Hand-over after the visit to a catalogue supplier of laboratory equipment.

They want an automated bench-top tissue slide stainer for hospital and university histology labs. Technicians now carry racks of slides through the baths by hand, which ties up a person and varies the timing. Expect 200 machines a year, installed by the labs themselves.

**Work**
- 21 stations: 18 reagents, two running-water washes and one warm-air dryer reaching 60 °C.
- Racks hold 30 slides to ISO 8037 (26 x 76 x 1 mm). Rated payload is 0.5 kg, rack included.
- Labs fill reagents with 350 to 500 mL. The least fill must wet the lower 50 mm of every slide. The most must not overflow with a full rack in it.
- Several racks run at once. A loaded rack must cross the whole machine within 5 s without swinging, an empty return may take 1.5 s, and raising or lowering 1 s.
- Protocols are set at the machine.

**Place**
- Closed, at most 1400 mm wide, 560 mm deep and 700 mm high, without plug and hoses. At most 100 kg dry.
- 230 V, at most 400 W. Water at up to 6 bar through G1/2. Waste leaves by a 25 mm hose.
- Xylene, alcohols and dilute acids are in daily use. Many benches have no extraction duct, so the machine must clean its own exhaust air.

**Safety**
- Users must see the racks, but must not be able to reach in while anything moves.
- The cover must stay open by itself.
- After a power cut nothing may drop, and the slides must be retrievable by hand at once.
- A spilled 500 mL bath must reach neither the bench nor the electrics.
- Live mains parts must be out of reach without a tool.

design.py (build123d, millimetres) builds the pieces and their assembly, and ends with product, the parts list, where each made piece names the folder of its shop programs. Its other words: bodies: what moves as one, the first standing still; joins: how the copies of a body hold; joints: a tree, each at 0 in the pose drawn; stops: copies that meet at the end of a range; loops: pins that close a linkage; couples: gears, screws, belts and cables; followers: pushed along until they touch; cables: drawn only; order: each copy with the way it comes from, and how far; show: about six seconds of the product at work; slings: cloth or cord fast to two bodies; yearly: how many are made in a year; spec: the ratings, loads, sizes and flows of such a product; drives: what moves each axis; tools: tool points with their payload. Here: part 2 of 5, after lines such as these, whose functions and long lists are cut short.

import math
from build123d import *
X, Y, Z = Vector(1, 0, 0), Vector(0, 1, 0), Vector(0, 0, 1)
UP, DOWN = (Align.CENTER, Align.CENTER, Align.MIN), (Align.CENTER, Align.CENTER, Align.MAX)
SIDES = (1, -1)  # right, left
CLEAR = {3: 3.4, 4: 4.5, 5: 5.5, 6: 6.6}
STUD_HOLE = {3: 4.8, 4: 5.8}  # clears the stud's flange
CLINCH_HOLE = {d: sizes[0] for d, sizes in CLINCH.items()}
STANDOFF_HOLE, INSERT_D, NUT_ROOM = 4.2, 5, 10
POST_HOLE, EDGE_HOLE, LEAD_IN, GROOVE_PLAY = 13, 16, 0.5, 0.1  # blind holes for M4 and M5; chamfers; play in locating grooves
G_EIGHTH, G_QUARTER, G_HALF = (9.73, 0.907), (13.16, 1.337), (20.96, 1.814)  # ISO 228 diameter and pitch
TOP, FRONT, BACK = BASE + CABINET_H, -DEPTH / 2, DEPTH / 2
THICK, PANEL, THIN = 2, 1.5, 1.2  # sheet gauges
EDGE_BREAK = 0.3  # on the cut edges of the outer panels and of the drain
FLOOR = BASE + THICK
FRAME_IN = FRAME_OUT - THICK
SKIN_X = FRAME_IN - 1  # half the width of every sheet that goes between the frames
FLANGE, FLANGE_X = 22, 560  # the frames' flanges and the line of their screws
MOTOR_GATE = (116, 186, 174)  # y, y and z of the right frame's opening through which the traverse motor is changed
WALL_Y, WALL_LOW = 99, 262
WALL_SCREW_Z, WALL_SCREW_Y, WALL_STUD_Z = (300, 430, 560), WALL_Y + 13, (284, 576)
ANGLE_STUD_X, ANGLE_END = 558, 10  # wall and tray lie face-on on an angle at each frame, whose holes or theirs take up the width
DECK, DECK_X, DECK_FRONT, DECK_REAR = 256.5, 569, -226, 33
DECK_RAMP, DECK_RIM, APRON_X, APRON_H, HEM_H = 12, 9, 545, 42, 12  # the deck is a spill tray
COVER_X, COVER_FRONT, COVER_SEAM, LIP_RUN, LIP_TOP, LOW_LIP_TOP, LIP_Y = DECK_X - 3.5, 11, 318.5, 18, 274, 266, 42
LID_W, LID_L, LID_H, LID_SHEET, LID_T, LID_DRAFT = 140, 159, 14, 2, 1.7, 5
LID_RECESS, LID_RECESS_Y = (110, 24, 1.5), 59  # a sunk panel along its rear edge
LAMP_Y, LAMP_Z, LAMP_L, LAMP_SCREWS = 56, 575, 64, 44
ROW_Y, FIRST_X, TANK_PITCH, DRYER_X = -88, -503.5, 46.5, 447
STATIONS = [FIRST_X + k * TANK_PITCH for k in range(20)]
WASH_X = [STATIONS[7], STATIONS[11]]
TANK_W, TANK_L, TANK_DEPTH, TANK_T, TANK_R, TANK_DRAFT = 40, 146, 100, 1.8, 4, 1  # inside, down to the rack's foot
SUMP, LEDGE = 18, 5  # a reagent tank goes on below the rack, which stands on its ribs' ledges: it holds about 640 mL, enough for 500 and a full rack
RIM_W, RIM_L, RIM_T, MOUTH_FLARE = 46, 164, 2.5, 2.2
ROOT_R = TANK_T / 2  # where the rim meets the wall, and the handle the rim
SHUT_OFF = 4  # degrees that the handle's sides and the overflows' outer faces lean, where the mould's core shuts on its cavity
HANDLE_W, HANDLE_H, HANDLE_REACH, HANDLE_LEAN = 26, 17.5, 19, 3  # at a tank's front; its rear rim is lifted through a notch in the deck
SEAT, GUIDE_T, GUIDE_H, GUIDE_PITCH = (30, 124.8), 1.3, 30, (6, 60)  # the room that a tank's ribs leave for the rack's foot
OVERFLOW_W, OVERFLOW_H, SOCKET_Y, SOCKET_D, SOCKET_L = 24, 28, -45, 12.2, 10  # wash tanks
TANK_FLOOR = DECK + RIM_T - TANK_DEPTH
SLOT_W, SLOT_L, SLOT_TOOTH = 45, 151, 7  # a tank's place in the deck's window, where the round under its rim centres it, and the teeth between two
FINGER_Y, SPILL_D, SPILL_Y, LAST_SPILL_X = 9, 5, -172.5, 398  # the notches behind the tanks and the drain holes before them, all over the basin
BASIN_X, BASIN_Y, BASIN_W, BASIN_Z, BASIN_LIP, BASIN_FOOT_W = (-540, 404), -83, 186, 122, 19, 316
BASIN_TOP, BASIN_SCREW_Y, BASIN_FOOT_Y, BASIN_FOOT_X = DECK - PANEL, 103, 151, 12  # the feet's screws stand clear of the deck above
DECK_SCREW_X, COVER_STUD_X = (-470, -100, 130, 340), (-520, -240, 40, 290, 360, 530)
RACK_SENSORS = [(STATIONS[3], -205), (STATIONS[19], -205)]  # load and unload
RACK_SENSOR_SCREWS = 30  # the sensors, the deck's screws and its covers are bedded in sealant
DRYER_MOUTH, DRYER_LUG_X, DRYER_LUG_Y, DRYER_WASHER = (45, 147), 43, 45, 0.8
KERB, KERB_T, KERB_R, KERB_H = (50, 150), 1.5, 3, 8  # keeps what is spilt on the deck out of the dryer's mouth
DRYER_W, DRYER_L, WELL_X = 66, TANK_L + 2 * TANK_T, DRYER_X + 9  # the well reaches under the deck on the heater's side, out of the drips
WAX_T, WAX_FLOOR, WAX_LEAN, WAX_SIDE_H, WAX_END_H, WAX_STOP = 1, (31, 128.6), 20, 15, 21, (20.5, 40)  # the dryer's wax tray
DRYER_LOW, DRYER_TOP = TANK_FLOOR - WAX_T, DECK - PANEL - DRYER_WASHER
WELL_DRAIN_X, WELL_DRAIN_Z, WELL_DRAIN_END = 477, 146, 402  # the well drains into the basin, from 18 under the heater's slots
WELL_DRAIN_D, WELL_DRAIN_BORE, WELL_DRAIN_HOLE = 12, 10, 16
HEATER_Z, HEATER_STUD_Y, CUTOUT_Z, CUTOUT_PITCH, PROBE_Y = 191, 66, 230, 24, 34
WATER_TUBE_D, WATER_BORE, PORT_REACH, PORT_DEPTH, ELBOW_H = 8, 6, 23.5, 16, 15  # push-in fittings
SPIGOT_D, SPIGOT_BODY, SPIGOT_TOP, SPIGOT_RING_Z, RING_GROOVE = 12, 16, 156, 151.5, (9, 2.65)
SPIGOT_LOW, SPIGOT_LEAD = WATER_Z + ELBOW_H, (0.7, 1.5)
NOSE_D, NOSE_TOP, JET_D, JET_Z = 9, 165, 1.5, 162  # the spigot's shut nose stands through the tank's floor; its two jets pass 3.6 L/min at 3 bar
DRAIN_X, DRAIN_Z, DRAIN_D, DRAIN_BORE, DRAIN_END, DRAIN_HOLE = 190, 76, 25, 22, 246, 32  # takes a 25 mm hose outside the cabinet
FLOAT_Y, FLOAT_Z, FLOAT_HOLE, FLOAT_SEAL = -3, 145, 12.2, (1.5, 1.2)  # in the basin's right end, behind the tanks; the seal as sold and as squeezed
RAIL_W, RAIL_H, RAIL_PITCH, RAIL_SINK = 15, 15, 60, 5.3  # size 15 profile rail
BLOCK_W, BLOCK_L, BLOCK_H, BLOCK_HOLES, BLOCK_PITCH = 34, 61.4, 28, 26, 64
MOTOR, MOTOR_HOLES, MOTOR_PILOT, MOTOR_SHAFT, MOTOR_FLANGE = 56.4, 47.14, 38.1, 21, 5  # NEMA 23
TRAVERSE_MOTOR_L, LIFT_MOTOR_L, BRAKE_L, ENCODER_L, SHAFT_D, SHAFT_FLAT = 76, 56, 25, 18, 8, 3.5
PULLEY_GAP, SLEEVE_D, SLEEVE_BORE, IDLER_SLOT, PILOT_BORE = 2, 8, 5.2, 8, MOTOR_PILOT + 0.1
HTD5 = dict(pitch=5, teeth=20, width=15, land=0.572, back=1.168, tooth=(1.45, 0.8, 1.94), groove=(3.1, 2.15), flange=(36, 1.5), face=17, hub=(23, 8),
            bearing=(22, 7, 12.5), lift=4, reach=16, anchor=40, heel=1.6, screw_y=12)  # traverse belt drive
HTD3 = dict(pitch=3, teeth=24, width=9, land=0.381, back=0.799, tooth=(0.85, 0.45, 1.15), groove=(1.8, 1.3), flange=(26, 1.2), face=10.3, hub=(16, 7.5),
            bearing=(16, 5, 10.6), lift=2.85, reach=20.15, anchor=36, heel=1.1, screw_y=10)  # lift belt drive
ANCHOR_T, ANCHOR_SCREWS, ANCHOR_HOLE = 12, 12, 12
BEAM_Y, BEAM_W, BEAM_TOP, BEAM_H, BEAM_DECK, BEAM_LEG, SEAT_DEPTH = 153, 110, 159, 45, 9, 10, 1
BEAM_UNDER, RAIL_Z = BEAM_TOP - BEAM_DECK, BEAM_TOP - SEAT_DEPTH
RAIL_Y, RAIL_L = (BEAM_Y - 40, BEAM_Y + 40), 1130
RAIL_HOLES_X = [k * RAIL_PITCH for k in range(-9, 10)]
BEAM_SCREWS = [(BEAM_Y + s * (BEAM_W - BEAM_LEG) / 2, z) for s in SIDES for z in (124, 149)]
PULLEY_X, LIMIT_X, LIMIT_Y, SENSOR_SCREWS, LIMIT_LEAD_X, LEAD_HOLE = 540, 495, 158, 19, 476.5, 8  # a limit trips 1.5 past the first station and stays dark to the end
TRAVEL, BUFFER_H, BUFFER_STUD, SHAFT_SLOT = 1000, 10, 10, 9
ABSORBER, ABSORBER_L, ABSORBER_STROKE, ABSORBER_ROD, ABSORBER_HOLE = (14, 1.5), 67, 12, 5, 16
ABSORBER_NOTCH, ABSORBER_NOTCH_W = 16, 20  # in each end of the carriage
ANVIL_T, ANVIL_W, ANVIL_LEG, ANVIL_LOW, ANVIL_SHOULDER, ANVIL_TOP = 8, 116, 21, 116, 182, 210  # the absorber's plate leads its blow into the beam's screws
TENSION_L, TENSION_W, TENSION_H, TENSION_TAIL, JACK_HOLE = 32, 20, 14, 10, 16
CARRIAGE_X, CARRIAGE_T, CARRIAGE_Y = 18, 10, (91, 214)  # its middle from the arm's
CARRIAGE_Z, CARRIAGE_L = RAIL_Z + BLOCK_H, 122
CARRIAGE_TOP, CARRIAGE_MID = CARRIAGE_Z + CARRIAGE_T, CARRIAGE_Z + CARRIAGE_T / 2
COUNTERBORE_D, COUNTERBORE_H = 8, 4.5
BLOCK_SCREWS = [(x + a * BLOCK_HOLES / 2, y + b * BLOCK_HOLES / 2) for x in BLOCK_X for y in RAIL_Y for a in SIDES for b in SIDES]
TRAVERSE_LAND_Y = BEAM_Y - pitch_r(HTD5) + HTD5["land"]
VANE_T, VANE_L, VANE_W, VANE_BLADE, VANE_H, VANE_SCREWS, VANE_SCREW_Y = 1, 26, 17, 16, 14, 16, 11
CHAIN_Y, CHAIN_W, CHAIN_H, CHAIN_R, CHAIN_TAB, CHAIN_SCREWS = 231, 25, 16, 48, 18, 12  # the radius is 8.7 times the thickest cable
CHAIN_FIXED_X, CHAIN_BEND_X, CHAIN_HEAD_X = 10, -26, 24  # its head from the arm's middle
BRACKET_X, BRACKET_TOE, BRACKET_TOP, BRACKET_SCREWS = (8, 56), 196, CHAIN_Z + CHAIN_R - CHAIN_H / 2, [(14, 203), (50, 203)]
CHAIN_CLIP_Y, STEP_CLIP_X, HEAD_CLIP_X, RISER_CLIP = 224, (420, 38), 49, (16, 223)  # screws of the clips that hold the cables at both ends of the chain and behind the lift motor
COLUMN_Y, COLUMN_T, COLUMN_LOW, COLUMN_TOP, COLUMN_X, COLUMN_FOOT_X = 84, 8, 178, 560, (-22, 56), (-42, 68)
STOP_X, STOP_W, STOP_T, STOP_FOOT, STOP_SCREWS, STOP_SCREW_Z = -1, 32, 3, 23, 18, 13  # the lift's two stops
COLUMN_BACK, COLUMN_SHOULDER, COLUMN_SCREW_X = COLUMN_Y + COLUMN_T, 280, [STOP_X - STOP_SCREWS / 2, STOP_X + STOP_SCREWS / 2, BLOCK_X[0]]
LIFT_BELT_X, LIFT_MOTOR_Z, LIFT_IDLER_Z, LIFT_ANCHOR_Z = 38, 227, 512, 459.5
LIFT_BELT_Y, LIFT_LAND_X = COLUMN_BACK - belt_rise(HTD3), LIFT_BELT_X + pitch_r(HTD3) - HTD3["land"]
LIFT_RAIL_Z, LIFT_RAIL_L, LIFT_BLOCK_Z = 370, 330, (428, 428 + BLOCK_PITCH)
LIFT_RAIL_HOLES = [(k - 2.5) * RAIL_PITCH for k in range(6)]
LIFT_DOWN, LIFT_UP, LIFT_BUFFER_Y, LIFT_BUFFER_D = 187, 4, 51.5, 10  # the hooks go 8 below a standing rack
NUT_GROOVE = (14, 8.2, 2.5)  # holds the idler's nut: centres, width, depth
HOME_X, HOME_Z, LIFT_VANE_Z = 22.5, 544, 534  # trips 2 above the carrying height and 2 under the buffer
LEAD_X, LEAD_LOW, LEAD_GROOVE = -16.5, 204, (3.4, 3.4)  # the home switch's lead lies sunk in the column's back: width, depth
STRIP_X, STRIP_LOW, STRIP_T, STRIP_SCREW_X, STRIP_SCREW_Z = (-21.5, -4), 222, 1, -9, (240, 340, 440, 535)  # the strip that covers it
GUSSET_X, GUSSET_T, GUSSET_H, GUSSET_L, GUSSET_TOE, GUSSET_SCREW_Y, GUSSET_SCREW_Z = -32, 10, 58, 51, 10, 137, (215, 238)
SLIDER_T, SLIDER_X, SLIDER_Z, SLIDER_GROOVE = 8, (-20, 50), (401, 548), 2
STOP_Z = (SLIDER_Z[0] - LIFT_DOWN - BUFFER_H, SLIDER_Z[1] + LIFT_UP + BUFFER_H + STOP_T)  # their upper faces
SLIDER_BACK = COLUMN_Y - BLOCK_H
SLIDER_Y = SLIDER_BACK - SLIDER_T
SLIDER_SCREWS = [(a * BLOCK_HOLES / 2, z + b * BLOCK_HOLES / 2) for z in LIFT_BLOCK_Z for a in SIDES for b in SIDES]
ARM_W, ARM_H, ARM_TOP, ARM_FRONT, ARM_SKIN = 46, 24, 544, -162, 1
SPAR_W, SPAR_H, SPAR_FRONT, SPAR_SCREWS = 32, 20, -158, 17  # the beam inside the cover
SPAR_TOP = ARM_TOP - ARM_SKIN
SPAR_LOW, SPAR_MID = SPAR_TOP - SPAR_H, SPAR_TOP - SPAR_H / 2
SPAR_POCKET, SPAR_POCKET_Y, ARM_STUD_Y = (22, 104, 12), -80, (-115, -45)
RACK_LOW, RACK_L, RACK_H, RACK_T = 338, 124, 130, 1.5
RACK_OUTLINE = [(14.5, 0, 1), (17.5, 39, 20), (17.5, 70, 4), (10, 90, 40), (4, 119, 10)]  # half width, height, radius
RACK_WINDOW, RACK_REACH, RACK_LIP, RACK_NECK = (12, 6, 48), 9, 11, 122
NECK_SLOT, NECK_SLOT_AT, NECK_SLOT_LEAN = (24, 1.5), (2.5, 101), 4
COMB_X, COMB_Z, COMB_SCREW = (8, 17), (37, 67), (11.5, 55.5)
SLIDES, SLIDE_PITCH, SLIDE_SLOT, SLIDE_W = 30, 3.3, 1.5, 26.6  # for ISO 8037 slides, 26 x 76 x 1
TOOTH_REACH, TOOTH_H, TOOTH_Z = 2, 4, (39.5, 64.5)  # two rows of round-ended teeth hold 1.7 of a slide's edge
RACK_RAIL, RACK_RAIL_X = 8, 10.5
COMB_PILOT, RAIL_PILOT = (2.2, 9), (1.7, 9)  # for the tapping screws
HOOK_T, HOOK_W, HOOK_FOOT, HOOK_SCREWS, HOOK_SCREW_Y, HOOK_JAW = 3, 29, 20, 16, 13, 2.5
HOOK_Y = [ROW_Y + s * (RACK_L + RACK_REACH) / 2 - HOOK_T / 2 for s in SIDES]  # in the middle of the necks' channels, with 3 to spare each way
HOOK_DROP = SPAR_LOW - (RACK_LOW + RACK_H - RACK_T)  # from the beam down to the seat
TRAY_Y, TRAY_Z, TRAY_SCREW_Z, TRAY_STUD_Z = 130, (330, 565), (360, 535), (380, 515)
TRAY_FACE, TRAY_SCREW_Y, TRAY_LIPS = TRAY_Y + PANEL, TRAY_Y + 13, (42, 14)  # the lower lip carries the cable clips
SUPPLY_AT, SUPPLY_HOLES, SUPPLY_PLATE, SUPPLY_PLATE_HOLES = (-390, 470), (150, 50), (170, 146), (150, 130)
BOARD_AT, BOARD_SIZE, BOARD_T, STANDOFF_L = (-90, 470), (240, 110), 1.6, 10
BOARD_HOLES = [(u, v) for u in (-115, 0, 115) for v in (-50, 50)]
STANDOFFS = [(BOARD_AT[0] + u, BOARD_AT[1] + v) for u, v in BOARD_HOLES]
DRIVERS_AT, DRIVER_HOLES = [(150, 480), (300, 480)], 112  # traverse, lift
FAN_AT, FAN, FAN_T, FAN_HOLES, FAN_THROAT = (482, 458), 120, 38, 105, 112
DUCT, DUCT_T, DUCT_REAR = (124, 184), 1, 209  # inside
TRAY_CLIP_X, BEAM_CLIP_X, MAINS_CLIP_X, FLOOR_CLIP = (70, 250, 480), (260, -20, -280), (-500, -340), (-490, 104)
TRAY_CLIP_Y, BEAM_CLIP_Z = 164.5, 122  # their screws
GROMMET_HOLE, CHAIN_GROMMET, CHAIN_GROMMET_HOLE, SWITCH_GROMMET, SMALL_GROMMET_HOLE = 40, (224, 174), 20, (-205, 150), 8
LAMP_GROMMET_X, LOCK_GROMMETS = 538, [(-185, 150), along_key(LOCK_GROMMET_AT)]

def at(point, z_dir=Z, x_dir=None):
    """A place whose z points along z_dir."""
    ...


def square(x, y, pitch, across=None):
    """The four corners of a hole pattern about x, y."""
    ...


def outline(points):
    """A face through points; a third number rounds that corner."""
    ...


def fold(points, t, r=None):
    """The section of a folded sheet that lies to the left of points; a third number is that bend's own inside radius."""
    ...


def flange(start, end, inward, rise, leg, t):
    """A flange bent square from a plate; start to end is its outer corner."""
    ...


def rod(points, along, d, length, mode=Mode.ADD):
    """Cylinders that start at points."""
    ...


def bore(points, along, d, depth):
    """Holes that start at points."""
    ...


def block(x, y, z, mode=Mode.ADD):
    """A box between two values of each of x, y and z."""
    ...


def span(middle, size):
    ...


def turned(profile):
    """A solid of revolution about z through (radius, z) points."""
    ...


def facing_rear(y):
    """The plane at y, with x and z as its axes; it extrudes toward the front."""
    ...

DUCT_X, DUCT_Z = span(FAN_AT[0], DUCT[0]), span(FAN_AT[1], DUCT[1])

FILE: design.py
def make_chamber_wall():
    t, top = THIN, TOP - PANEL
    with BuildPart() as wall:
        block((-SKIN_X, SKIN_X), (WALL_Y, WALL_Y + t), (WALL_LOW + 2 * t, top - 2 * t - 1))
        block((-545, 545), (WALL_Y, WALL_Y + t), (top - 10, top - 2 * t))
        add(flange((-545, WALL_Y, top), (545, WALL_Y, top), -Z, Y, 18, t))
        add(flange((-545, WALL_Y, WALL_LOW), (545, WALL_Y, WALL_LOW), Z, Y, 14, t))
        bore([(s * LAMP_GROMMET_X, WALL_Y, LAMP_Z) for s in SIDES], Y, SMALL_GROMMET_HOLE, t)
        block(DUCT_X, (WALL_Y, WALL_Y + t), DUCT_Z, Mode.SUBTRACT)  # the fume duct's mouth
    return wall.part


def frame_angle(face, screw_y, screws, studs, stud_hole):
    """Is screwed to the right frame and carries a sheet at y = face; its corner, half-way up, is the origin. Turned over, it serves the left."""
    t, middle = PANEL, sum(studs) / 2
    with BuildPart() as angle:
        with BuildSketch():
            add(fold([(-FLANGE, 0), (0, 0), (0, FLANGE)], t))
        extrude(amount=max(*screws, *studs) - middle + ANGLE_END, both=True)
        bore([(0, screw_y - face, z - middle) for z in screws], -X, CLINCH_HOLE[4], t)
        bore([(ANGLE_STUD_X - FRAME_IN, 0, z - middle) for z in studs], Y, stud_hole, t)
    return angle.part


def make_wall_angle():
    return frame_angle(WALL_Y + THIN, WALL_SCREW_Y, WALL_SCREW_Z, WALL_STUD_Z, STUD_HOLE[4])


def make_tray_angle():
    return frame_angle(TRAY_FACE, TRAY_SCREW_Y, TRAY_SCREW_Z, TRAY_STUD_Z, 4)


def make_fume_duct():  # a box with welded corners that leads from the chamber through the filter to the fan, past the electrics
    t, (wide, high), deep = DUCT_T, DUCT, DUCT_REAR - WALL_Y - THIN
    with BuildPart() as duct:
        Box(wide - 2 * t, high - 2 * t, t, align=UP)
        for out, reach, half in ((X, wide / 2, high / 2), (-X, wide / 2, high / 2), (Y, high / 2, wide / 2), (-Y, high / 2, wide / 2)):
            along = Z.cross(out)
            add(flange(*[out * (reach + t) + along * s * (half - t - 0.3) for s in SIDES], -out, Z, deep, t))
            with BuildSketch(Plane(out * reach, x_dir=along, z_dir=out)), Locations((0, 3 * t)):
                Rectangle(2 * half - 0.4, deep - 3 * t, align=(Align.CENTER, Align.MIN))  # closes the corners
            extrude(amount=t)
        bore([(0, 0, 0)], Z, FAN_THROAT, t)
        bore([(x, y, 0) for x, y in square(0, 0, FAN_HOLES)], Z, 6, t)
    return duct.part


DRIVER_SCREWS = [(x, z) for middle, z in DRIVERS_AT for x in span(middle, DRIVER_HOLES)]
WALL_STUDS, TRAY_STUDS = [[(s * ANGLE_STUD_X, z) for s in SIDES for z in levels] for levels in (WALL_STUD_Z, TRAY_STUD_Z)]
SUPPLY_SCREWS, SUPPLY_PLATE_SCREWS = square(*SUPPLY_AT, *SUPPLY_HOLES), square(*SUPPLY_AT, *SUPPLY_PLATE_HOLES)


def make_electronics_tray():
    t = PANEL
    with BuildPart() as tray:
        block((-SKIN_X, SKIN_X), (TRAY_Y, TRAY_FACE), (TRAY_Z[0] + 2 * t, TRAY_Z[1] - 2 * t))
        for s, z, lip in zip(SIDES, TRAY_Z, TRAY_LIPS):
            add(flange((-535, TRAY_Y, z), (535, TRAY_Y, z), s * Z, Y, lip, t))
        for d, points in ((STUD_HOLE[4], TRAY_STUDS), (NUT_ROOM, SUPPLY_SCREWS), (CLINCH_HOLE[4], SUPPLY_PLATE_SCREWS), (STANDOFF_HOLE, STANDOFFS), (CLINCH_HOLE[3], DRIVER_SCREWS)):
            bore([(x, TRAY_Y, z) for x, z in points], Y, d, t)
        for d, places in ((5, TRAY_CLIP_X), (4, MAINS_CLIP_X)):
            bore([(x, TRAY_CLIP_Y, TRAY_Z[0]) for x in places], Z, CLINCH_HOLE[d], t)
        with BuildSketch(facing_rear(TRAY_FACE)), Locations(FAN_AT):
            RectangleRounded(*[side + 8 for side in DUCT], 3)  # for the fume duct
        extrude(amount=t, mode=Mode.SUBTRACT)
    return tray.part


def make_supply_plate():  # the supply comes out rearward on it
    with BuildPart() as plate:
        with BuildSketch():
            RectangleRounded(*SUPPLY_PLATE, 4)
            with Locations(*square(0, 0, *SUPPLY_HOLES), *square(0, 0, *SUPPLY_PLATE_HOLES)):
                Circle(CLEAR[4] / 2, mode=Mode.SUBTRACT)
        extrude(amount=PANEL)
    return plate.part


def make_control_board():
    with BuildPart() as board:
        Box(*BOARD_SIZE, BOARD_T, align=UP)
        bore([(x, y, 0) for x, y in BOARD_HOLES], Z, 3.2, BOARD_T)
    return board.part


# ---- Basin, deck and tanks
DECK_SCREWS = [(x, BASIN_Y - BASIN_SCREW_Y) for x in DECK_SCREW_X]
COVER_STUDS = [(x, BASIN_Y + BASIN_SCREW_Y) for x in COVER_STUD_X]
DRYER_SCREWS = square(WELL_X, ROW_Y, 2 * DRYER_LUG_X, 2 * DRYER_LUG_Y)
RACK_SENSOR_FEET = [(x, y) for middle, y in RACK_SENSORS for x in span(middle, RACK_SENSOR_SCREWS)]


def make_basin():
    t, (front, rear) = THIN, span(BASIN_Y, BASIN_W)
    with BuildPart() as basin:
        with BuildSketch(Plane.YZ.offset(BASIN_X[0])):
            add(fold([(rear + BASIN_LIP, BASIN_TOP), (rear, BASIN_TOP), (rear, BASIN_Z), (front, BASIN_Z), (front, BASIN_TOP), (front - BASIN_LIP, BASIN_TOP)], t))
        extrude(amount=BASIN_X[1] - BASIN_X[0])
        bore([(x, y, BASIN_TOP) for x, y in DECK_SCREWS + COVER_STUDS[:-1]], -Z, CLEAR[4], t)
        bore([(x, ROW_Y + SOCKET_Y, BASIN_Z) for x in WASH_X], -Z, SPIGOT_D + 0.2, t)
        bore([(DRAIN_X, ROW_Y, BASIN_Z)], -Z, DRAIN_BORE, t)
    return basin.part


def make_basin_end():  # closes the basin and is its leg; the basin lies toward +x
    t, foot, waist = THIN, BASIN_FOOT_W / 2, BASIN_W / 2 + 4
    half = [(foot, FLOOR + 2 * t), (foot, FLOOR + 14, 4), (waist, BASIN_Z - 12, 10), (waist, BASIN_TOP, 1)]
    with BuildPart() as end:
        with BuildSketch(Plane.YZ.offset(-t)):
            add(outline(half + [(-p[0], *p[1:]) for p in half[::-1]]))
            with Locations((0, 88)):
                SlotOverall(110, 36, mode=Mode.SUBTRACT)
        extrude(amount=t)
        add(flange((-t, -foot, FLOOR), (-t, foot, FLOOR), Z, X, FLANGE, t))
        bore([(BASIN_FOOT_X, s * BASIN_FOOT_Y, FLOOR) for s in SIDES], Z, CLEAR[4], t)
    return end.part


def make_right_basin_end():  # passes the dryer's drain and carries the float switch
    with BuildPart() as end:
        add(make_basin_end())
        bore([(0, BASIN_Y - ROW_Y, WELL_DRAIN_Z)], -X, WELL_DRAIN_HOLE, THIN)
        bore([(0, BASIN_Y - FLOAT_Y, FLOAT_Z)], -X, FLOAT_HOLE, THIN)
    return end.part


SPIGOT_SHOULDER = BASIN_Z - THIN - SPIGOT_LOW
SPIGOT_L, SPIGOT_PORT = NOSE_TOP - SPIGOT_LOW, 10
SPIGOT_NECK, SPIGOT_BORE_L = SPIGOT_TOP - SPIGOT_LOW, SPIGOT_L - 2
SPIGOT_TIP = [(NOSE_D / 2 - LEAD_IN, SPIGOT_L), (NOSE_D / 2, SPIGOT_L - LEAD_IN), (NOSE_D / 2, SPIGOT_NECK), (SPIGOT_D / 2 - SPIGOT_LEAD[0], SPIGOT_NECK), (SPIGOT_D / 2, SPIGOT_NECK - SPIGOT_LEAD[1])]


def make_wash_spigot():  # G1/8 below, an O-ring above; any tank but a wash tank the right way round stands 8 or more proud on its nose
    r, (low, high) = SPIGOT_D / 2, span(SPIGOT_RING_Z - SPIGOT_LOW, RING_GROOVE[1])
    with BuildPart() as spigot:
        add(turned([(0, 0), (SPIGOT_BODY / 2, 0), (SPIGOT_BODY / 2, SPIGOT_SHOULDER), (r, SPIGOT_SHOULDER), (r, low), (RING_GROOVE[0] / 2, low), (RING_GROOVE[0] / 2, high), (r, high),
                    *SPIGOT_TIP[::-1], (0, SPIGOT_L)]))
        bore([(0, 0, 0)], Z, G_EIGHTH[0], SPIGOT_PORT)
        bore([(0, 0, 0)], Z, WATER_BORE, SPIGOT_BORE_L)
        bore([(0, -NOSE_D / 2, JET_Z - SPIGOT_LOW)], Y, JET_D, NOSE_D)
    return spigot.part


DRAIN_STUB_L, DRAIN_PIPE_L = BASIN_Z - THIN - DRAIN_Z, DRAIN_END - ROW_Y
WELL_STUB_L, WELL_PIPE_L = DRYER_LOW - THIN - WELL_DRAIN_Z, WELL_DRAIN_X - WELL_DRAIN_END


def mitred_tube(length, d, inside):
    """Drain tube along z, mitred through the origin so that its short side is +y."""
    with BuildPart() as tube:
        rod([(0, 0, length)], -Z, d, length + d)
        Hole(inside / 2)
        split(bisect_by=Plane((0, 0, 0), z_dir=Z - Y))
    return tube.part


def make_drain_stub():
    return mitred_tube(DRAIN_STUB_L, DRAIN_D, DRAIN_BORE)


def make_drain_pipe():  # welded to the stub, so that the drain has no joint inside the cabinet
    with BuildPart() as pipe:
        add(mitred_tube(DRAIN_PIPE_L, DRAIN_D, DRAIN_BORE))
        chamfer(pipe.faces().sort_by(Axis.Z)[-1].edges(), EDGE_BREAK)  # where the hose goes on
    return pipe.part


def make_dryer_stub():
    return mitred_tube(WELL_STUB_L, WELL_DRAIN_D, WELL_DRAIN_BORE)


def make_dryer_pipe():
    return mitred_tube(WELL_PIPE_L, WELL_DRAIN_D, WELL_DRAIN_BORE)


def make_deck():  # a tray with welded corners that drains into the basin; teeth along both edges of its long window locate the tanks
    t, toe = PANEL, DECK_FRONT + DECK_RAMP
    with BuildPart() as deck:
        with BuildSketch(Plane.YZ):
            add(fold([(DECK_REAR, DECK - HEM_H), (DECK_REAR, DECK), (toe, DECK), (DECK_FRONT, DECK + DECK_RAMP), (DECK_FRONT, DECK - APRON_H)], t))
        extrude(amount=DECK_X - 2 * t, both=True)
        for s in SIDES:
            block((s * APRON_X, s * DECK_X), (DECK_FRONT, DECK_FRONT + t), (DECK - APRON_H, DECK - HEM_H), Mode.SUBTRACT)  # passes the front's cleats
            add(flange((s * DECK_X, toe + t, DECK - t), (s * DECK_X, DECK_REAR - 3 * t, DECK - t), -s * X, Z, DECK_RIM + t, t))
            block((s * DECK_X, s * (DECK_X - t)), (DECK_FRONT + t, toe + t), (DECK + t + 0.5, DECK + DECK_RIM))  # closes the corner
        with BuildSketch(Plane.XY.offset(DECK)):
            with Locations(*[(x, ROW_Y) for x in STATIONS]):
                RectangleRounded(SLOT_W, SLOT_L, TANK_R + TANK_T)
                RectangleRounded(HANDLE_W, FINGER_Y - ROW_Y, 6, align=(Align.CENTER, Align.MIN))  # for a finger under the rim
            with Locations(((STATIONS[0] + STATIONS[-1]) / 2, ROW_Y)):
                Rectangle(STATIONS[-1] - STATIONS[0], SLOT_L - 2 * SLOT_TOOTH)
            with Locations((DRYER_X, ROW_Y)):
                RectangleRounded(*DRYER_MOUTH, 2)
            for d, points in ((CLEAR[4], DECK_SCREWS + DRYER_SCREWS), (STUD_HOLE[4], COVER_STUDS), (CLINCH_HOLE[3], RACK_SENSOR_FEET), (8, RACK_SENSORS),
                              (SPILL_D, [(x + TANK_PITCH / 2, SPILL_Y) for x in STATIONS[:-1]] + [(LAST_SPILL_X, SPILL_Y)])):
                with Locations(*points):
                    Circle(d / 2)
        extrude(amount=-t, mode=Mode.SUBTRACT)
    return deck.part

def make_dryer_kerb():  # a slice of box tube, welded to the deck all round
    with BuildPart() as kerb:
        with BuildSketch():
            RectangleRounded(*KERB, KERB_R)
            offset(amount=-KERB_T, mode=Mode.SUBTRACT)
        extrude(amount=KERB_H)
    return kerb.part


def deck_cover(x, run, top):
    with BuildPart() as cover:
        with BuildSketch(Plane.YZ.offset(x[0])):
            add(fold([(COVER_FRONT, DECK), (LIP_Y + 1 - run, DECK), (LIP_Y + 1, top - 1)], PANEL))
        extrude(amount=x[1] - x[0])
    return cover.part


def make_long_deck_cover():
    return deck_cover((-COVER_X, COVER_SEAM - 0.5), LIP_RUN, LIP_TOP)


def make_short_deck_cover():
    return deck_cover((COVER_SEAM + 0.5, COVER_X), LIP_RUN / 2, LOW_LIP_TOP)


def lid_body(wall=0, past=0):
    grow = 2 * (past * math.tan(math.radians(LID_DRAFT)) - wall)
    with BuildPart() as body:
        with BuildSketch(Plane.XY.offset(-past)):
            RectangleRounded(LID_W + grow, LID_L + grow, 7 + grow / 2)
        extrude(amount=LID_H - wall + past, taper=LID_DRAFT)
        fillet(body.faces().sort_by(Axis.Z)[-1].edges(), 4 - wall)
        with BuildSketch(Plane.XY.offset(LID_H - wall - LID_RECESS[2])), Locations((0, LID_RECESS_Y)):
            RectangleRounded(LID_RECESS[0] + wall, LID_RECESS[1] + wall, 3 + wall / 2)
        extrude(amount=LID_RECESS[2], taper=-45, mode=Mode.SUBTRACT)
    return body.part


def make_tank_lid():  # keeps the first three tanks from drying out between runs
    with BuildPart() as lid:
        add(lid_body())
        add(lid_body(LID_T, 1), mode=Mode.SUBTRACT)
    return lid.part


def tank_body(wall, sump=0):
    """A tank's room, or with wall its outer shape; the rim's underside is z = 0."""
    with BuildPart() as body:
        with BuildSketch(Plane.XY.offset(RIM_T)):
            RectangleRounded(TANK_W + 2 * wall, TANK_L + 2 * wall, TANK_R + wall)
        extrude(amount=-TANK_DEPTH - sump - wall, taper=TANK_DRAFT)
        fillet(body.faces().sort_by(Axis.Z)[0].edges(), 1.5 + wall)
    return body.part


def tank_room(sump):
    """A tank's room, less the sloped ribs that lead a rack to its middle, within 0.5, and carry it over the sump."""
    floor, draft = Plane.XY.offset(RIM_T - TANK_DEPTH), 0.5
    root = GUIDE_T + 2 * sump * math.tan(math.radians(draft))
    with BuildPart() as funnel:
        for level, size in ((0, SEAT), (GUIDE_H, (TANK_W, TANK_L))):
            with BuildSketch(floor.offset(level)):
                Rectangle(*size)
        loft()
        add(tank_body(0), mode=Mode.INTERSECT)
    with BuildPart() as room:
        add(tank_body(0, sump))
        with BuildSketch(floor.offset(-sump - 1)):
            with Locations(*square(0, 0, GUIDE_PITCH[0], TANK_L)):
                Rectangle(root, TANK_L - SEAT[1] + 2 * LEDGE)
            with Locations(*square(0, 0, TANK_W, GUIDE_PITCH[1])):
                Rectangle(TANK_W - SEAT[0] + 2 * LEDGE, root)
        extrude(amount=sump + GUIDE_H - 1, taper=draft, mode=Mode.SUBTRACT)
        fillet(room.edges(Select.NEW), 0.5)
        add(funnel.part)
    return room.part


def tank_handle(filled=False):
    """Rises from the front of the rim and reaches forward; filled includes the finger's room under it."""
    foot, knee, tip = -RIM_L / 2, -RIM_L / 2 - HANDLE_LEAN, -RIM_L / 2 - HANDLE_REACH
    under = [(tip, 0)] if filled else [(tip, HANDLE_H - RIM_T), (knee, HANDLE_H - RIM_T, 1.5), (foot, 0)]
    with BuildPart() as handle:
        with BuildSketch(Plane.YZ):
            add(outline([(foot + RIM_T, 0), (knee + RIM_T - 0.5, HANDLE_H, 4), (tip, HANDLE_H), *under]))
        extrude(amount=HANDLE_W / 2, both=True)
        with BuildSketch():
            RectangleRounded(HANDLE_W, -2 * tip, 5)
        extrude(amount=HANDLE_H, taper=SHUT_OFF, mode=Mode.INTERSECT)
    return handle.part


def plain_tank(sump):
    with BuildPart() as tank:
        add(tank_body(TANK_T, sump))
        with BuildSketch():
            RectangleRounded(RIM_W, RIM_L, 5)
        extrude(amount=RIM_T)
        fillet(tank.faces().filter_by(Plane.XY).sort_by(Axis.Z)[1].inner_wires().edges(), ROOT_R)
        add(tank_room(sump), mode=Mode.SUBTRACT)
        chamfer(tank.faces().sort_by(Axis.Z)[-1].inner_wires().edges(), MOUTH_FLARE)
        add(tank_handle())
        fillet(tank.edges().filter_by(Axis.X).sort_by_distance((0, RIM_T - RIM_L / 2, RIM_T))[0], ROOT_R)
    return tank.part


def make_reagent_tank():
    return plain_tank(SUMP)


def overflow_notch():
    """A window in each end wall, with the rim passing outside it. Above the sills there is room for 161 mL; a full rack displaces 117."""
    sill, wall = RIM_T - OVERFLOW_H, TANK_L / 2 + TANK_T - OVERFLOW_H * math.tan(math.radians(TANK_DRAFT))
    rim = wall + OVERFLOW_H * math.tan(math.radians(SHUT_OFF))
    with BuildPart() as notch:
        with BuildSketch(Plane.XZ):
            add(outline([(-OVERFLOW_W / 2, sill, 3), (OVERFLOW_W / 2, sill, 3), (OVERFLOW_W / 2 + 2, RIM_T), (-OVERFLOW_W / 2 - 2, RIM_T)]))
        extrude(amount=RIM_L / 2, both=True)
        with BuildSketch(Plane.YZ):
            add(outline([(-wall, sill), (wall, sill), (rim, RIM_T), (-rim, RIM_T)]))
        extrude(amount=RIM_W / 2, both=True, mode=Mode.INTERSECT)
    return notch.part


def make_wash_tank():  # fed through a socket in its floor, spills under the deck at both ends
    floor, r = RIM_T - TANK_DEPTH, SOCKET_D / 2 + TANK_T
    with BuildPart() as tank:
        add(plain_tank(0))
        with Locations((0, SOCKET_Y, floor - TANK_T)):
            Cone(r, r + 0.3, SOCKET_L, align=DOWN)
        with Locations((0, SOCKET_Y, floor)):
            Cone(SOCKET_D / 2 + 0.08, SOCKET_D / 2 - 0.04, TANK_T + SOCKET_L, align=DOWN, mode=Mode.SUBTRACT)
        chamfer(tank.faces().sort_by(Axis.Z)[0].inner_wires().edges(), 0.8)  # leads the O-ring in
        add(overflow_notch(), mode=Mode.SUBTRACT)
    return tank.part


def make_dryer_wall():  # one long side of the well, one end and a lug
    t, x, y = THIN, DRYER_W / 2, DRYER_L / 2
    with BuildPart() as wall:
        block((x - t, x), (t - y, y - 2 * t), (DRYER_LOW, DRYER_TOP - 2 * t))
        add(flange((x, y, DRYER_LOW), (x, y, DRYER_TOP - 2 * t), -Y, -X, DRYER_W, t))
        add(flange((x - t, -60, DRYER_TOP), (x - t, 60, DRYER_TOP), -Z, X, 18, t))
        bore([(DRYER_LUG_X, s * DRYER_LUG_Y, DRYER_TOP) for s in SIDES], -Z, CLEAR[4], t)
    return wall.part


def make_heater_wall():  # the warm air comes in from the side, above the wax tray
    with BuildPart() as wall:
        add(make_dryer_wall())
        with BuildSketch(Plane.YZ.offset(DRYER_W / 2)), Locations((0, HEATER_Z)), GridLocations(10, 1, 11, 1):
            SlotOverall(30, 6, rotation=90)
        extrude(amount=-THIN, mode=Mode.SUBTRACT)
    return wall.part


def make_dryer_floor():
    with BuildPart() as floor:
        with BuildSketch():
            RectangleRounded(DRYER_W + 3, DRYER_L + 3, 2)
            with Locations((WELL_DRAIN_X - WELL_X, 0)):
                Circle(WELL_DRAIN_BORE / 2, mode=Mode.SUBTRACT)
        extrude(amount=-THIN)
    return floor.part


def make_wax_tray():  # catches drips and wax, leads the rack to the dryer's middle and lifts out by its handle; its corners are welded
    t, lean, (x, y), top = WAX_T, math.radians(WAX_LEAN), [side / 2 for side in WAX_FLOOR], DECK + HANDLE_H - TANK_FLOOR
    side, end, bend = x + WAX_SIDE_H * math.tan(lean), y + WAX_END_H * math.tan(lean), t * math.tan(math.pi / 4 - lean / 2)
    with BuildPart() as tray:
        with BuildSketch(Plane.XZ):
            add(fold([(side, WAX_SIDE_H), (x, 0), (-x, 0), (-side, WAX_SIDE_H)], t))
        extrude(amount=y - bend, both=True)
        with BuildSketch(Plane.YZ):
            add(fold([(end, WAX_END_H), (y, 0), (-y, 0), (-end, WAX_END_H), (-end, top), (-end - HANDLE_REACH, top)], t))
        extrude(amount=x - bend, both=True)
        for out, reach, half in ((X, x, y), (-X, x, y), (Y, y, x), (-Y, y, x)):  # closes the corners
            edge = [(half - 0.2 + up * math.sin(lean), up) for up in (2 * t, WAX_SIDE_H / math.cos(lean))]
            with BuildSketch(Plane(out * reach, x_dir=Z.cross(out), z_dir=out * math.cos(lean) - Z * math.sin(lean))):
                add(outline(edge + [(-u, up) for u, up in edge[::-1]]))
            extrude(amount=t)
    return tray.part


# ---- Traverse
BEAM_SECTION = [(-BEAM_W / 2, -BEAM_H, 1), (BEAM_LEG - BEAM_W / 2, -BEAM_H, 1), (BEAM_LEG - BEAM_W / 2, -BEAM_DECK, 2), (BEAM_W / 2 - BEAM_LEG, -BEAM_DECK, 2),
                (BEAM_W / 2 - BEAM_LEG, -BEAM_H, 1), (BEAM_W / 2, -BEAM_H, 1), (BEAM_W / 2, 0, 1), (-BEAM_W / 2, 0, 1)]
SEAT_W = RAIL_W + GROOVE_PLAY
RAIL_SCREWS, LIMIT_LEADS = [(x, y) for y in RAIL_Y for x in RAIL_HOLES_X], [(s * LIMIT_LEAD_X, LIMIT_Y) for s in SIDES]
TRAVERSE_MOTOR_SCREWS = square(PULLEY_X, BEAM_Y, MOTOR_HOLES)
BEAM_CLIP_SCREWS = [(x, BEAM_Y - BEAM_W / 2, BEAM_CLIP_Z) for x in BEAM_CLIP_X]
LIMIT_SCREWS = [(x, LIMIT_Y) for s in SIDES for x in span(s * LIMIT_X, SENSOR_SCREWS)]


def make_rail_beam():  # an extruded channel with two milled rail seats
    with BuildPart() as beam:
        with BuildSketch(Plane.YZ), Locations((BEAM_Y, BEAM_TOP)):
            add(outline(BEAM_SECTION))
        extrude(amount=FRAME_IN, both=True)
        for y in RAIL_Y:
            block((-FRAME_IN, FRAME_IN), span(y, SEAT_W), (RAIL_Z, BEAM_TOP), Mode.SUBTRACT)
        for d, points in ((4, RAIL_SCREWS), (5, TRAVERSE_MOTOR_SCREWS), (3, LIMIT_SCREWS), (LEAD_HOLE, LIMIT_LEADS)):
            bore([(x, y, BEAM_TOP) for x, y in points], -Z, d, BEAM_DECK)
        with Locations(at((PULLEY_X, BEAM_Y, BEAM_UNDER), -Z)):
            CounterSinkHole(PILOT_BORE / 2, PILOT_BORE / 2 + LEAD_IN, BEAM_DECK, 90)
        with BuildSketch(Plane.XY.offset(BEAM_TOP)), Locations((-PULLEY_X, BEAM_Y)):
            SlotCenterToCenter(IDLER_SLOT, CLEAR[5])
        extrude(amount=-BEAM_DECK, mode=Mode.SUBTRACT)
        block((PULLEY_X, FRAME_IN), span(BEAM_Y, SHAFT_SLOT), (BEAM_UNDER, BEAM_TOP), Mode.SUBTRACT)  # the motor's shaft leaves this way
        bore(BEAM_CLIP_SCREWS, Y, 4, BEAM_LEG)
        for s in SIDES:
            bore([(s * FRAME_IN, y, z) for y, z in BEAM_SCREWS], -s * X, 5, EDGE_HOLE)
    return beam.part


def make_absorber_plate():  # outside an end frame, astride the motor's gate and the jack screw; y is from the beam's middle
    outer, inner = ANVIL_W / 2, ANVIL_W / 2 - ANVIL_LEG
    half = [(inner, MOTOR_GATE[2], 6), (inner, ANVIL_LOW, 2), (outer, ANVIL_LOW, 2), (outer, ANVIL_SHOULDER, 6), (ANVIL_LEG, ANVIL_TOP, 6)]
    with BuildPart() as plate:
        with BuildSketch(Plane.YZ):
            add(outline(half + [(-p[0], *p[1:]) for p in half[::-1]]))
        extrude(amount=ANVIL_T)
        bore([(0, y - BEAM_Y, z) for y, z in BEAM_SCREWS], X, CLEAR[5], ANVIL_T)
        bore([(0, 0, CARRIAGE_MID)], X, ABSORBER[0], ANVIL_T)
    return plate.part


def make_tension_block():  # the idler's nut under the beam; a jack screw draws it toward -x
    with BuildPart() as nut:
        block((TENSION_TAIL - TENSION_L, TENSION_TAIL), span(0, TENSION_W), (-TENSION_H, 0))
        fillet(nut.edges().filter_by(Axis.Z), 2)
        bore([(0, 0, 0)], -Z, 5, TENSION_H)
        bore([(TENSION_TAIL - TENSION_L, 0, -TENSION_H / 2)], X, 5, JACK_HOLE)
    return nut.part


def sleeve_profile(belt):
    """Radius and height of an idler's axle: a collar, a shoulder for the inner rings, a journal."""
    r, lift, top = SLEEVE_D / 2, belt["lift"], belt["lift"] + 2 * belt["bearing"][1] - 0.1
    return [(7, 0), (7, 1.2), (5, 1.2), (5, lift), (r, lift), (r, top - 0.4), (r - 0.4, top)]


def idler_sleeve(belt):
    profile = sleeve_profile(belt)
    return turned([(SLEEVE_BORE / 2, 0), *profile, (SLEEVE_BORE / 2, profile[-1][1])])


def make_traverse_idler_sleeve():
    return idler_sleeve(HTD5)


def make_lift_idler_sleeve():
    return idler_sleeve(HTD3)


def anchor_grooves(belt):
    count = belt["anchor"] // belt["pitch"]
    return [(k - (count - 1) / 2) * belt["pitch"] for k in range(count)]


def cap_screws(belt):
    return [(x, belt["screw_y"]) for x in span(0, belt["anchor"] - 10)]


def belt_anchor(belt):
    """Takes the teeth of both belt ends on its face at z = 0, and is screwed on by its face at +y."""
    edge, (wide, deep) = belt["width"] / 2 + 0.5, belt["groove"]
    with BuildPart() as anchor:
        block(span(0, belt["anchor"]), (-edge - 0.5, belt["reach"]), (-ANCHOR_T, 0))
        block(span(0, belt["anchor"]), (edge, belt["reach"]), (0, belt["heel"]))
        with BuildSketch(Plane.XY.offset(-deep)), Locations(*[(x, -2) for x in anchor_grooves(belt)]):
            SlotCenterToCenter(2 * edge + 4, wide, rotation=90)
        extrude(amount=deep + belt["heel"], mode=Mode.SUBTRACT)
        bore([(x, y, belt["heel"]) for x, y in cap_screws(belt)], -Z, 3, ANCHOR_T + belt["heel"])
        bore([(x, belt["reach"], -ANCHOR_T / 2 - 1) for x in span(0, ANCHOR_SCREWS)], -Y, 4, ANCHOR_HOLE)
    return anchor.part


def belt_cap(belt):
    low, high = -belt["width"] / 2 - 1, belt["screw_y"] + 3.8
    with BuildPart() as cap:
        with BuildSketch():
            with Locations((0, (low + high) / 2)):
                RectangleRounded(belt["anchor"], high - low, 1.5)
            with Locations(*cap_screws(belt)):
                Circle(CLEAR[3] / 2, mode=Mode.SUBTRACT)
        extrude(amount=THICK)
    return cap.part


def make_traverse_belt_anchor():
    return belt_anchor(HTD5)


def make_traverse_belt_cap():
    return belt_cap(HTD5)


def make_lift_belt_anchor():
    return belt_anchor(HTD3)


def make_lift_belt_cap():
    return belt_cap(HTD3)


TRAVERSE_ANCHOR_SCREWS = [(x, TRAVERSE_LAND_Y + ANCHOR_T / 2 + 1) for x in span(CARRIAGE_X, ANCHOR_SCREWS)]
TRAVERSE_VANE_SCREWS = [(x, LIMIT_Y - VANE_T / 2 + VANE_SCREW_Y) for x in span(CARRIAGE_X, VANE_SCREWS)]
CARRIAGE_TAPS = ((3, TRAVERSE_VANE_SCREWS), (4, BRACKET_SCREWS), (5, [(GUSSET_X, GUSSET_SCREW_Y)]))


def make_carriage_plate():
    with BuildPart() as plate:
        block(span(CARRIAGE_X, CARRIAGE_L), CARRIAGE_Y, (CARRIAGE_Z, CARRIAGE_TOP))
        fillet(plate.edges().filter_by(Axis.Z), 3)
        with BuildSketch(Plane.XY.offset(CARRIAGE_Z)), Locations(*[(x, BEAM_Y) for x in span(CARRIAGE_X, CARRIAGE_L)]):
            RectangleRounded(2 * ABSORBER_NOTCH, ABSORBER_NOTCH_W, 3.5)
        extrude(amount=CARRIAGE_T, mode=Mode.SUBTRACT)
        with Locations(*[(x, y, CARRIAGE_TOP) for x, y in BLOCK_SCREWS + TRAVERSE_ANCHOR_SCREWS]):
            CounterBoreHole(CLEAR[4] / 2, COUNTERBORE_D / 2, COUNTERBORE_H, CARRIAGE_T)
        for d, points in CARRIAGE_TAPS:
            bore([(x, y, CARRIAGE_TOP) for x, y in points], -Z, d, CARRIAGE_T)
        bore([(x, CARRIAGE_Y[0], CARRIAGE_MID) for x in COLUMN_SCREW_X], Y, 5, EDGE_HOLE)
    return plate.part


def make_vane():  # breaks a light barrier
    with BuildPart() as vane:
        with BuildSketch():
            add(outline([(-VANE_L / 2, 2 * VANE_T), (VANE_L / 2, 2 * VANE_T), (VANE_L / 2, VANE_W, 2), (-VANE_L / 2, VANE_W, 2)]))
            with Locations(*[(x, VANE_SCREW_Y) for x in span(0, VANE_SCREWS)]):
                Circle(CLEAR[3] / 2, mode=Mode.SUBTRACT)
        extrude(amount=VANE_T)
        add(flange((-VANE_BLADE / 2, 0, 0), (VANE_BLADE / 2, 0, 0), Y, Z, VANE_H, VANE_T))
    return vane.part


CHAIN_HEAD_SCREWS = [(CHAIN_HEAD_X + CHAIN_TAB / 2, y) for y in span(CHAIN_Y, CHAIN_SCREWS)]
RISER_Y = CARRIAGE_Y[1] - THICK  # the bracket's face toward the lift motor


def make_chain_bracket():  # carries the chain's head and two cable clips
    t = THICK
    with BuildPart() as bracket:
        with BuildSketch(Plane.YZ.offset(BRACKET_X[0])):
            add(fold([(BRACKET_TOE, CARRIAGE_TOP), (RISER_Y + t, CARRIAGE_TOP), (RISER_Y + t, BRACKET_TOP - t), (CHAIN_Y + CHAIN_W / 2, BRACKET_TOP - t)], t))
        extrude(amount=BRACKET_X[1] - BRACKET_X[0])
        bore([(x, y, CARRIAGE_TOP) for x, y in BRACKET_SCREWS], Z, CLEAR[4], t)
        for d, points in ((3, CHAIN_HEAD_SCREWS), (4, [(HEAD_CLIP_X, CHAIN_CLIP_Y)])):
            bore([(x, y, BRACKET_TOP) for x, y in points], -Z, CLINCH_HOLE[d], t)
        bore([(RISER_CLIP[0], RISER_Y, RISER_CLIP[1])], Y, CLINCH_HOLE[4], t)
    return bracket.part


# ---- Lift
LIFT_MOTOR_SCREWS = square(LIFT_BELT_X, LIFT_MOTOR_Z, MOTOR_HOLES)
HOME_SCREWS = [(HOME_X, z) for z in span(HOME_Z, SENSOR_SCREWS)]
UPPER_STOP_SCREWS = [(x, STOP_Z[1] - STOP_SCREW_Z) for x in span(STOP_X, STOP_SCREWS)]
STRIP_SCREWS = [(STRIP_SCREW_X, z) for z in STRIP_SCREW_Z]
COLUMN_TAPS = ((3, HOME_SCREWS + STRIP_SCREWS), (4, [(0, LIFT_RAIL_Z + z) for z in LIFT_RAIL_HOLES]), (5, LIFT_MOTOR_SCREWS + UPPER_STOP_SCREWS))
COLUMN_HOLES = ((CLEAR[4], [(GUSSET_X, z) for z in GUSSET_SCREW_Z]), (CLEAR[5], [(x, CARRIAGE_MID) for x in COLUMN_SCREW_X]))


def make_column():
    (left, right), (foot_left, foot_right) = COLUMN_X, COLUMN_FOOT_X
    with BuildPart() as column:
        with BuildSketch(facing_rear(COLUMN_BACK)):
            add(outline([(foot_left, COLUMN_LOW, 4), (foot_right, COLUMN_LOW, 4), (foot_right, 258, 8), (right, COLUMN_SHOULDER, 12), (right, COLUMN_TOP, 6),
                         (left, COLUMN_TOP, 6), (left, COLUMN_SHOULDER, 12), (foot_left, 256, 8)]))
            with Locations((LIFT_BELT_X, LIFT_IDLER_Z)):
                SlotCenterToCenter(IDLER_SLOT, CLEAR[5], rotation=90, mode=Mode.SUBTRACT)
        extrude(amount=COLUMN_T)
        block(COLUMN_FOOT_X, (CARRIAGE_Y[0], COLUMN_BACK), span(CARRIAGE_MID, CARRIAGE_T + GROOVE_PLAY), Mode.SUBTRACT)  # groove for the carriage's edge
        with BuildSketch(facing_rear(COLUMN_BACK)), Locations((LIFT_BELT_X, LIFT_IDLER_Z)):
            SlotCenterToCenter(*NUT_GROOVE[:2], rotation=90)
        extrude(amount=NUT_GROOVE[2], mode=Mode.SUBTRACT)
        with BuildSketch(facing_rear(COLUMN_BACK)), Locations((LEAD_X, (LEAD_LOW + COLUMN_TOP) / 2)):
            SlotCenterToCenter(COLUMN_TOP - LEAD_LOW, LEAD_GROOVE[0], rotation=90)
        extrude(amount=LEAD_GROOVE[1], mode=Mode.SUBTRACT)
        for d, points in COLUMN_TAPS + COLUMN_HOLES:
            bore([(x, COLUMN_Y, z) for x, z in points], Y, d, COLUMN_T)
        with Locations(at((LIFT_BELT_X, COLUMN_BACK, LIFT_MOTOR_Z), Y)):
            CounterSinkHole(PILOT_BORE / 2, PILOT_BORE / 2 + LEAD_IN, COLUMN_T, 90)
    return column.part


def make_lead_strip():  # shuts the home switch's lead into the column, 6 clear of the chamber wall
    with BuildPart() as strip:
        with BuildSketch(facing_rear(COLUMN_BACK + STRIP_T)):
            with Locations((sum(STRIP_X) / 2, (STRIP_LOW + COLUMN_TOP) / 2)):
                RectangleRounded(STRIP_X[1] - STRIP_X[0], COLUMN_TOP - STRIP_LOW, 5)
            with Locations(*STRIP_SCREWS):
                Circle(CLEAR[3] / 2, mode=Mode.SUBTRACT)
        extrude(amount=STRIP_T)
    return strip.part


def make_lift_stop():  # holds a buffer in line with the slider's end; the column's face is y = 0
    reach = LIFT_BUFFER_Y - COLUMN_Y
    with BuildPart() as stop:
        with BuildSketch(Plane.YZ):
            add(fold([(0, -STOP_FOOT), (0, 0), (reach - LIFT_BUFFER_D / 2 - 0.5, 0)], STOP_T))
        extrude(amount=STOP_W / 2, both=True)
        bore([(x, 0, -STOP_SCREW_Z) for x in span(0, STOP_SCREWS)], -Y, CLEAR[5], STOP_T)
        bore([(0, reach, 0)], -Z, 4, STOP_T)
    return stop.part


def make_gusset():  # its corner between column and carriage is the origin
    with BuildPart() as gusset:
        with BuildSketch(Plane.YZ):
            add(outline([(0, 0, 0.5), (GUSSET_L, 0, 1), (GUSSET_L, GUSSET_TOE, 2), (GUSSET_L - 17, GUSSET_TOE, 6), (14, GUSSET_H, 3), (0, GUSSET_H, 1)]))
        extrude(amount=GUSSET_T / 2, both=True)
        bore([(0, GUSSET_SCREW_Y - COLUMN_BACK, 0)], Z, CLEAR[5], GUSSET_TOE)
        bore([(0, 0, z - CARRIAGE_TOP) for z in GUSSET_SCREW_Z], Y, 4, POST_HOLE)
    return gusset.part


LIFT_ANCHOR_SCREWS = [(LIFT_LAND_X - ANCHOR_T / 2 - 1, z) for z in span(LIFT_ANCHOR_Z, ANCHOR_SCREWS)]
LIFT_VANE_SCREWS = [(HOME_X - VANE_T / 2 + VANE_SCREW_Y, z) for z in span(LIFT_VANE_Z, VANE_SCREWS)]
SPAR_END_SCREWS = [(x, SPAR_MID) for x in span(0, SPAR_SCREWS)]
SLIDER_HOLES = ((CLEAR[4], SLIDER_SCREWS + LIFT_ANCHOR_SCREWS), (CLEAR[5], SPAR_END_SCREWS))


def make_slider():
    with BuildPart() as slider:
        block(SLIDER_X, (SLIDER_Y, SLIDER_BACK), SLIDER_Z)
        fillet(slider.edges().filter_by(Axis.Y), 3)
        block(SLIDER_X, (SLIDER_Y, SLIDER_Y + SLIDER_GROOVE), span(SPAR_MID, SPAR_H + GROOVE_PLAY), Mode.SUBTRACT)  # groove for the arm's beam
        for d, points in (*SLIDER_HOLES, (3, LIFT_VANE_SCREWS)):
            bore([(x, SLIDER_Y, z) for x, z in points], Y, d, SLIDER_T)
        bore([(x, SLIDER_Y, z) for x, z in SLIDER_SCREWS + LIFT_ANCHOR_SCREWS], Y, COUNTERBORE_D, COUNTERBORE_H)  # the heads lie sunk, 5 behind the deck cover's lip
    return slider.part


# ---- Arm, hooks and rack
HOOK_FEET = [(x, y + HOOK_SCREW_Y) for y in HOOK_Y for x in span(0, HOOK_SCREWS)]


def make_arm_beam():
    wide, long, deep = SPAR_POCKET
    with BuildPart() as beam:
        block(span(0, SPAR_W), (SPAR_FRONT, SLIDER_Y + SLIDER_GROOVE), (SPAR_LOW, SPAR_TOP))
        with BuildSketch(Plane.XY.offset(SPAR_LOW)), Locations((0, SPAR_POCKET_Y)):
            SlotOverall(long, wide, rotation=90)
        extrude(amount=deep, mode=Mode.SUBTRACT)
        bore([(0, y, SPAR_TOP) for y in ARM_STUD_Y], -Z, STUD_HOLE[4], SPAR_H - deep)
        bore([(x, y, SPAR_LOW) for x, y in HOOK_FEET], Z, 4, POST_HOLE)
        bore([(x, SLIDER_Y + SLIDER_GROOVE, z) for x, z in SPAR_END_SCREWS], -Y, 5, EDGE_HOLE)
    return beam.part


def make_arm_cover():
    t, half, rear = ARM_SKIN, ARM_W / 2, SLIDER_Y - 0.5
    with BuildPart() as cover:
        block((2 * t - half, half - 2 * t), (ARM_FRONT + 2 * t, rear), (ARM_TOP - t, ARM_TOP))
        for s in SIDES:
            add(flange((s * half, ARM_FRONT + 2 * t + 0.3, ARM_TOP), (s * half, rear, ARM_TOP), -s * X, -Z, ARM_H, t))
            block((s * half, s * (half - t)), (ARM_FRONT + t + 0.3, rear), (ARM_TOP - ARM_H, ARM_TOP - 3 * t))  # closes the corner
        add(flange((2 * t + 0.3 - half, ARM_FRONT, ARM_TOP), (half - 2 * t - 0.3, ARM_FRONT, ARM_TOP), Y, -Z, ARM_H, t))
        block((0.8 - half, half - 0.8), (ARM_FRONT, ARM_FRONT + t), (ARM_TOP - ARM_H, ARM_TOP - 3 * t))
    return cover.part


def make_hook():
    t, half, seat, jaw = HOOK_T, HOOK_W / 2, -HOOK_DROP, RACK_OUTLINE[-1][0] + 0.4
    with BuildPart() as hook:
        with BuildSketch(facing_rear(t)):
            add(outline([(-half, -2 * t), (-half, -11, 1), (2, -22, 4), (2, seat + 16, 3), (jaw, seat + 12, 2), (jaw, seat), (-jaw, seat), (-jaw, seat + HOOK_JAW), (-jaw - 2, seat + HOOK_JAW + 2),
                         (-13, seat + HOOK_JAW + 2, 2), (-13, seat - 11, 3), (3, seat - 11, 8), (12.5, seat + 1, 8), (12.5, -16, 4), (half, -11, 2), (half, -2 * t)]))
        extrude(amount=t)
        add(flange((-half, 0, 0), (half, 0, 0), -Z, Y, HOOK_FOOT, t))
        bore([(x, HOOK_SCREW_Y, 0) for x in span(0, HOOK_SCREWS)], -Z, CLEAR[4], t)
    return hook.part


def make_rack_end():  # its outer face is y = 0; the neck folds out over a hook
    t, neck, (slot, low, high) = RACK_T, RACK_OUTLINE[-1][0], RACK_WINDOW
    half = RACK_OUTLINE + [(neck, RACK_NECK)]
    with BuildPart() as end:
        with BuildSketch(facing_rear(t)):
            add(outline(half + [(-p[0], *p[1:]) for p in half[::-1]]))
            add(outline([(0, low - 1.5, 3), (slot / 2, low + 1.5, 1), (slot / 2, high, 1), (-slot / 2, high, 1), (-slot / 2, low + 1.5, 1)]), mode=Mode.SUBTRACT)
            for d, (x, z) in ((3.1, COMB_SCREW), (2.4, (RACK_RAIL_X, RACK_RAIL / 2))):
                with Locations((x, z), (-x, z)):
                    Circle(d / 2, mode=Mode.SUBTRACT)
            for s in SIDES:
                with Locations((s * NECK_SLOT_AT[0], NECK_SLOT_AT[1])):
                    SlotOverall(*NECK_SLOT, rotation=90 + s * NECK_SLOT_LEAN, mode=Mode.SUBTRACT)
        extrude(amount=t)
        with BuildSketch(Plane.YZ):
            add(fold([(t, RACK_NECK), (t, RACK_H), (-RACK_REACH - t, RACK_H), (-RACK_REACH - t, RACK_H - RACK_LIP)], t))
        extrude(amount=neck, both=True)
    return end.part


RACK_INSIDE = RACK_L - 2 * RACK_T

COMB_FIELD, TOOTH_W = (SLIDES + 1) * SLIDE_PITCH + SLIDE_SLOT, SLIDE_PITCH - SLIDE_SLOT  # between the comb's end blocks


def make_rack_comb():  # the upper rail; it is open between its two rows of teeth, so that the slides drain
    with BuildPart() as comb:
        block(COMB_X, span(0, RACK_INSIDE), COMB_Z)
        block(span(0, SLIDE_W), span(0, COMB_FIELD), COMB_Z, Mode.SUBTRACT)
        with BuildSketch(Plane.YZ.offset(SLIDE_W / 2)), Locations(*[(0, z) for z in TOOTH_Z]), GridLocations(SLIDE_PITCH, 1, SLIDES + 1, 1):
            SlotOverall(TOOTH_H, TOOTH_W, rotation=90)
        extrude(amount=-TOOTH_REACH)
        for s in SIDES:
            bore([(COMB_SCREW[0], s * RACK_INSIDE / 2, COMB_SCREW[1])], -s * Y, *COMB_PILOT)
    return comb.part


def make_rack_rail():  # the slides stand on two of these
    with BuildPart() as rail:
        Box(RACK_RAIL, RACK_INSIDE, RACK_RAIL)
        for s in SIDES:
            bore([(0, s * RACK_INSIDE / 2, 0)], -s * Y, *RAIL_PILOT)
    return rail.part


# ---- Bought: guides, motors and belts
def rail_bar(length, play=0):
    w, n, h = RAIL_W / 2 + play, 5.5 + play, RAIL_H
    half = [(w, -play), (w, h * 0.45), (n, h * 0.58), (n, h * 0.68), (w, h * 0.8), (w, h * 0.95 + play), (w - h * 0.05, h + play)]
    with BuildPart() as bar:
        with BuildSketch(Plane.YZ):
            add(outline(half + [(-y, z) for y, z in half[::-1]]))
        extrude(amount=length / 2, both=True)
    return bar.part


def make_rail(length, holes):
    with BuildPart() as rail:
        add(rail_bar(length))
        with Locations(*[(x, 0, RAIL_H) for x in holes]):
            CounterBoreHole(CLEAR[4] / 2, 3.75, RAIL_SINK, RAIL_H)
    return rail.part


def make_rail_block():
    with BuildPart() as carriage:
        block(span(0, 39.4), span(0, BLOCK_W), (4.3, BLOCK_H))
        chamfer(carriage.edges().filter_by(Axis.X).group_by(Axis.Z)[-1], 0.5)
        block(span(0, BLOCK_L), span(0, BLOCK_W - 1), (4.3, BLOCK_H - 1.2))  # end caps with wipers
        add(rail_bar(BLOCK_L, 0.05), mode=Mode.SUBTRACT)
        bore([(x, y, BLOCK_H) for x, y in square(0, 0, BLOCK_HOLES)], -Z, 4, 5)
    return carriage.part


def make_motor(length):
    with BuildPart() as motor:
        Box(MOTOR, MOTOR, length, align=DOWN)
        chamfer(motor.edges().filter_by(Axis.Z), 4)
        for angle in (45, 135, 225, 315):  # room for the screws' heads
            with Locations(Rotation(0, 0, angle) * Location((MOTOR_HOLES / math.sqrt(2), 0, -MOTOR_FLANGE))):
                Cylinder(4.8, length, align=DOWN, mode=Mode.SUBTRACT)
                Box(20, 9.6, length, align=(Align.MIN, Align.CENTER, Align.MAX), mode=Mode.SUBTRACT)
        rod([(0, 0, 0)], Z, MOTOR_PILOT, 1.6)
        block((-8, 8), (MOTOR / 2, MOTOR / 2 + 6), (2 - length, 12 - length))  # keyed socket
        bore([(x, y, 0) for x, y in square(0, 0, MOTOR_HOLES)], -Z, 5.1, MOTOR_FLANGE)
        bore([(0, 0, -12)], -Z, 35.4, length - 26)
        bore([(0, 0, 2)], -Z, SHAFT_D + 0.1, length + 2)
    return motor.part


def make_motor_rotor(length, tail):
    with BuildPart() as rotor:
        rod([(0, 0, MOTOR_SHAFT)], -Z, SHAFT_D, MOTOR_SHAFT + length + tail + 10)
        chamfer(rotor.edges().sort_by(Axis.Z)[-1], 0.5)
        rod([(0, 0, -12.1)], -Z, 35, length - 26.2)
        rod([(0, 0, -length - tail - 8)], -Z, 28, 1)  # the encoder's disc
        if tail:
            rod([(0, 0, -length - 3)], -Z, 34, 4)  # the brake's disc
        block((SHAFT_FLAT, SHAFT_D), span(0, SHAFT_D), (3, MOTOR_SHAFT), Mode.SUBTRACT)
    return rotor.part


def make_brake():
    with BuildPart() as brake:
        Cylinder(23, BRAKE_L, align=DOWN)
        block((-5, 5), (20, 29), (-20, -12))
        bore([(0, 0, -2.9)], -Z, 35, 4.2)
        bore([(0, 0, 0)], -Z, SHAFT_D + 1, BRAKE_L)
    return brake.part
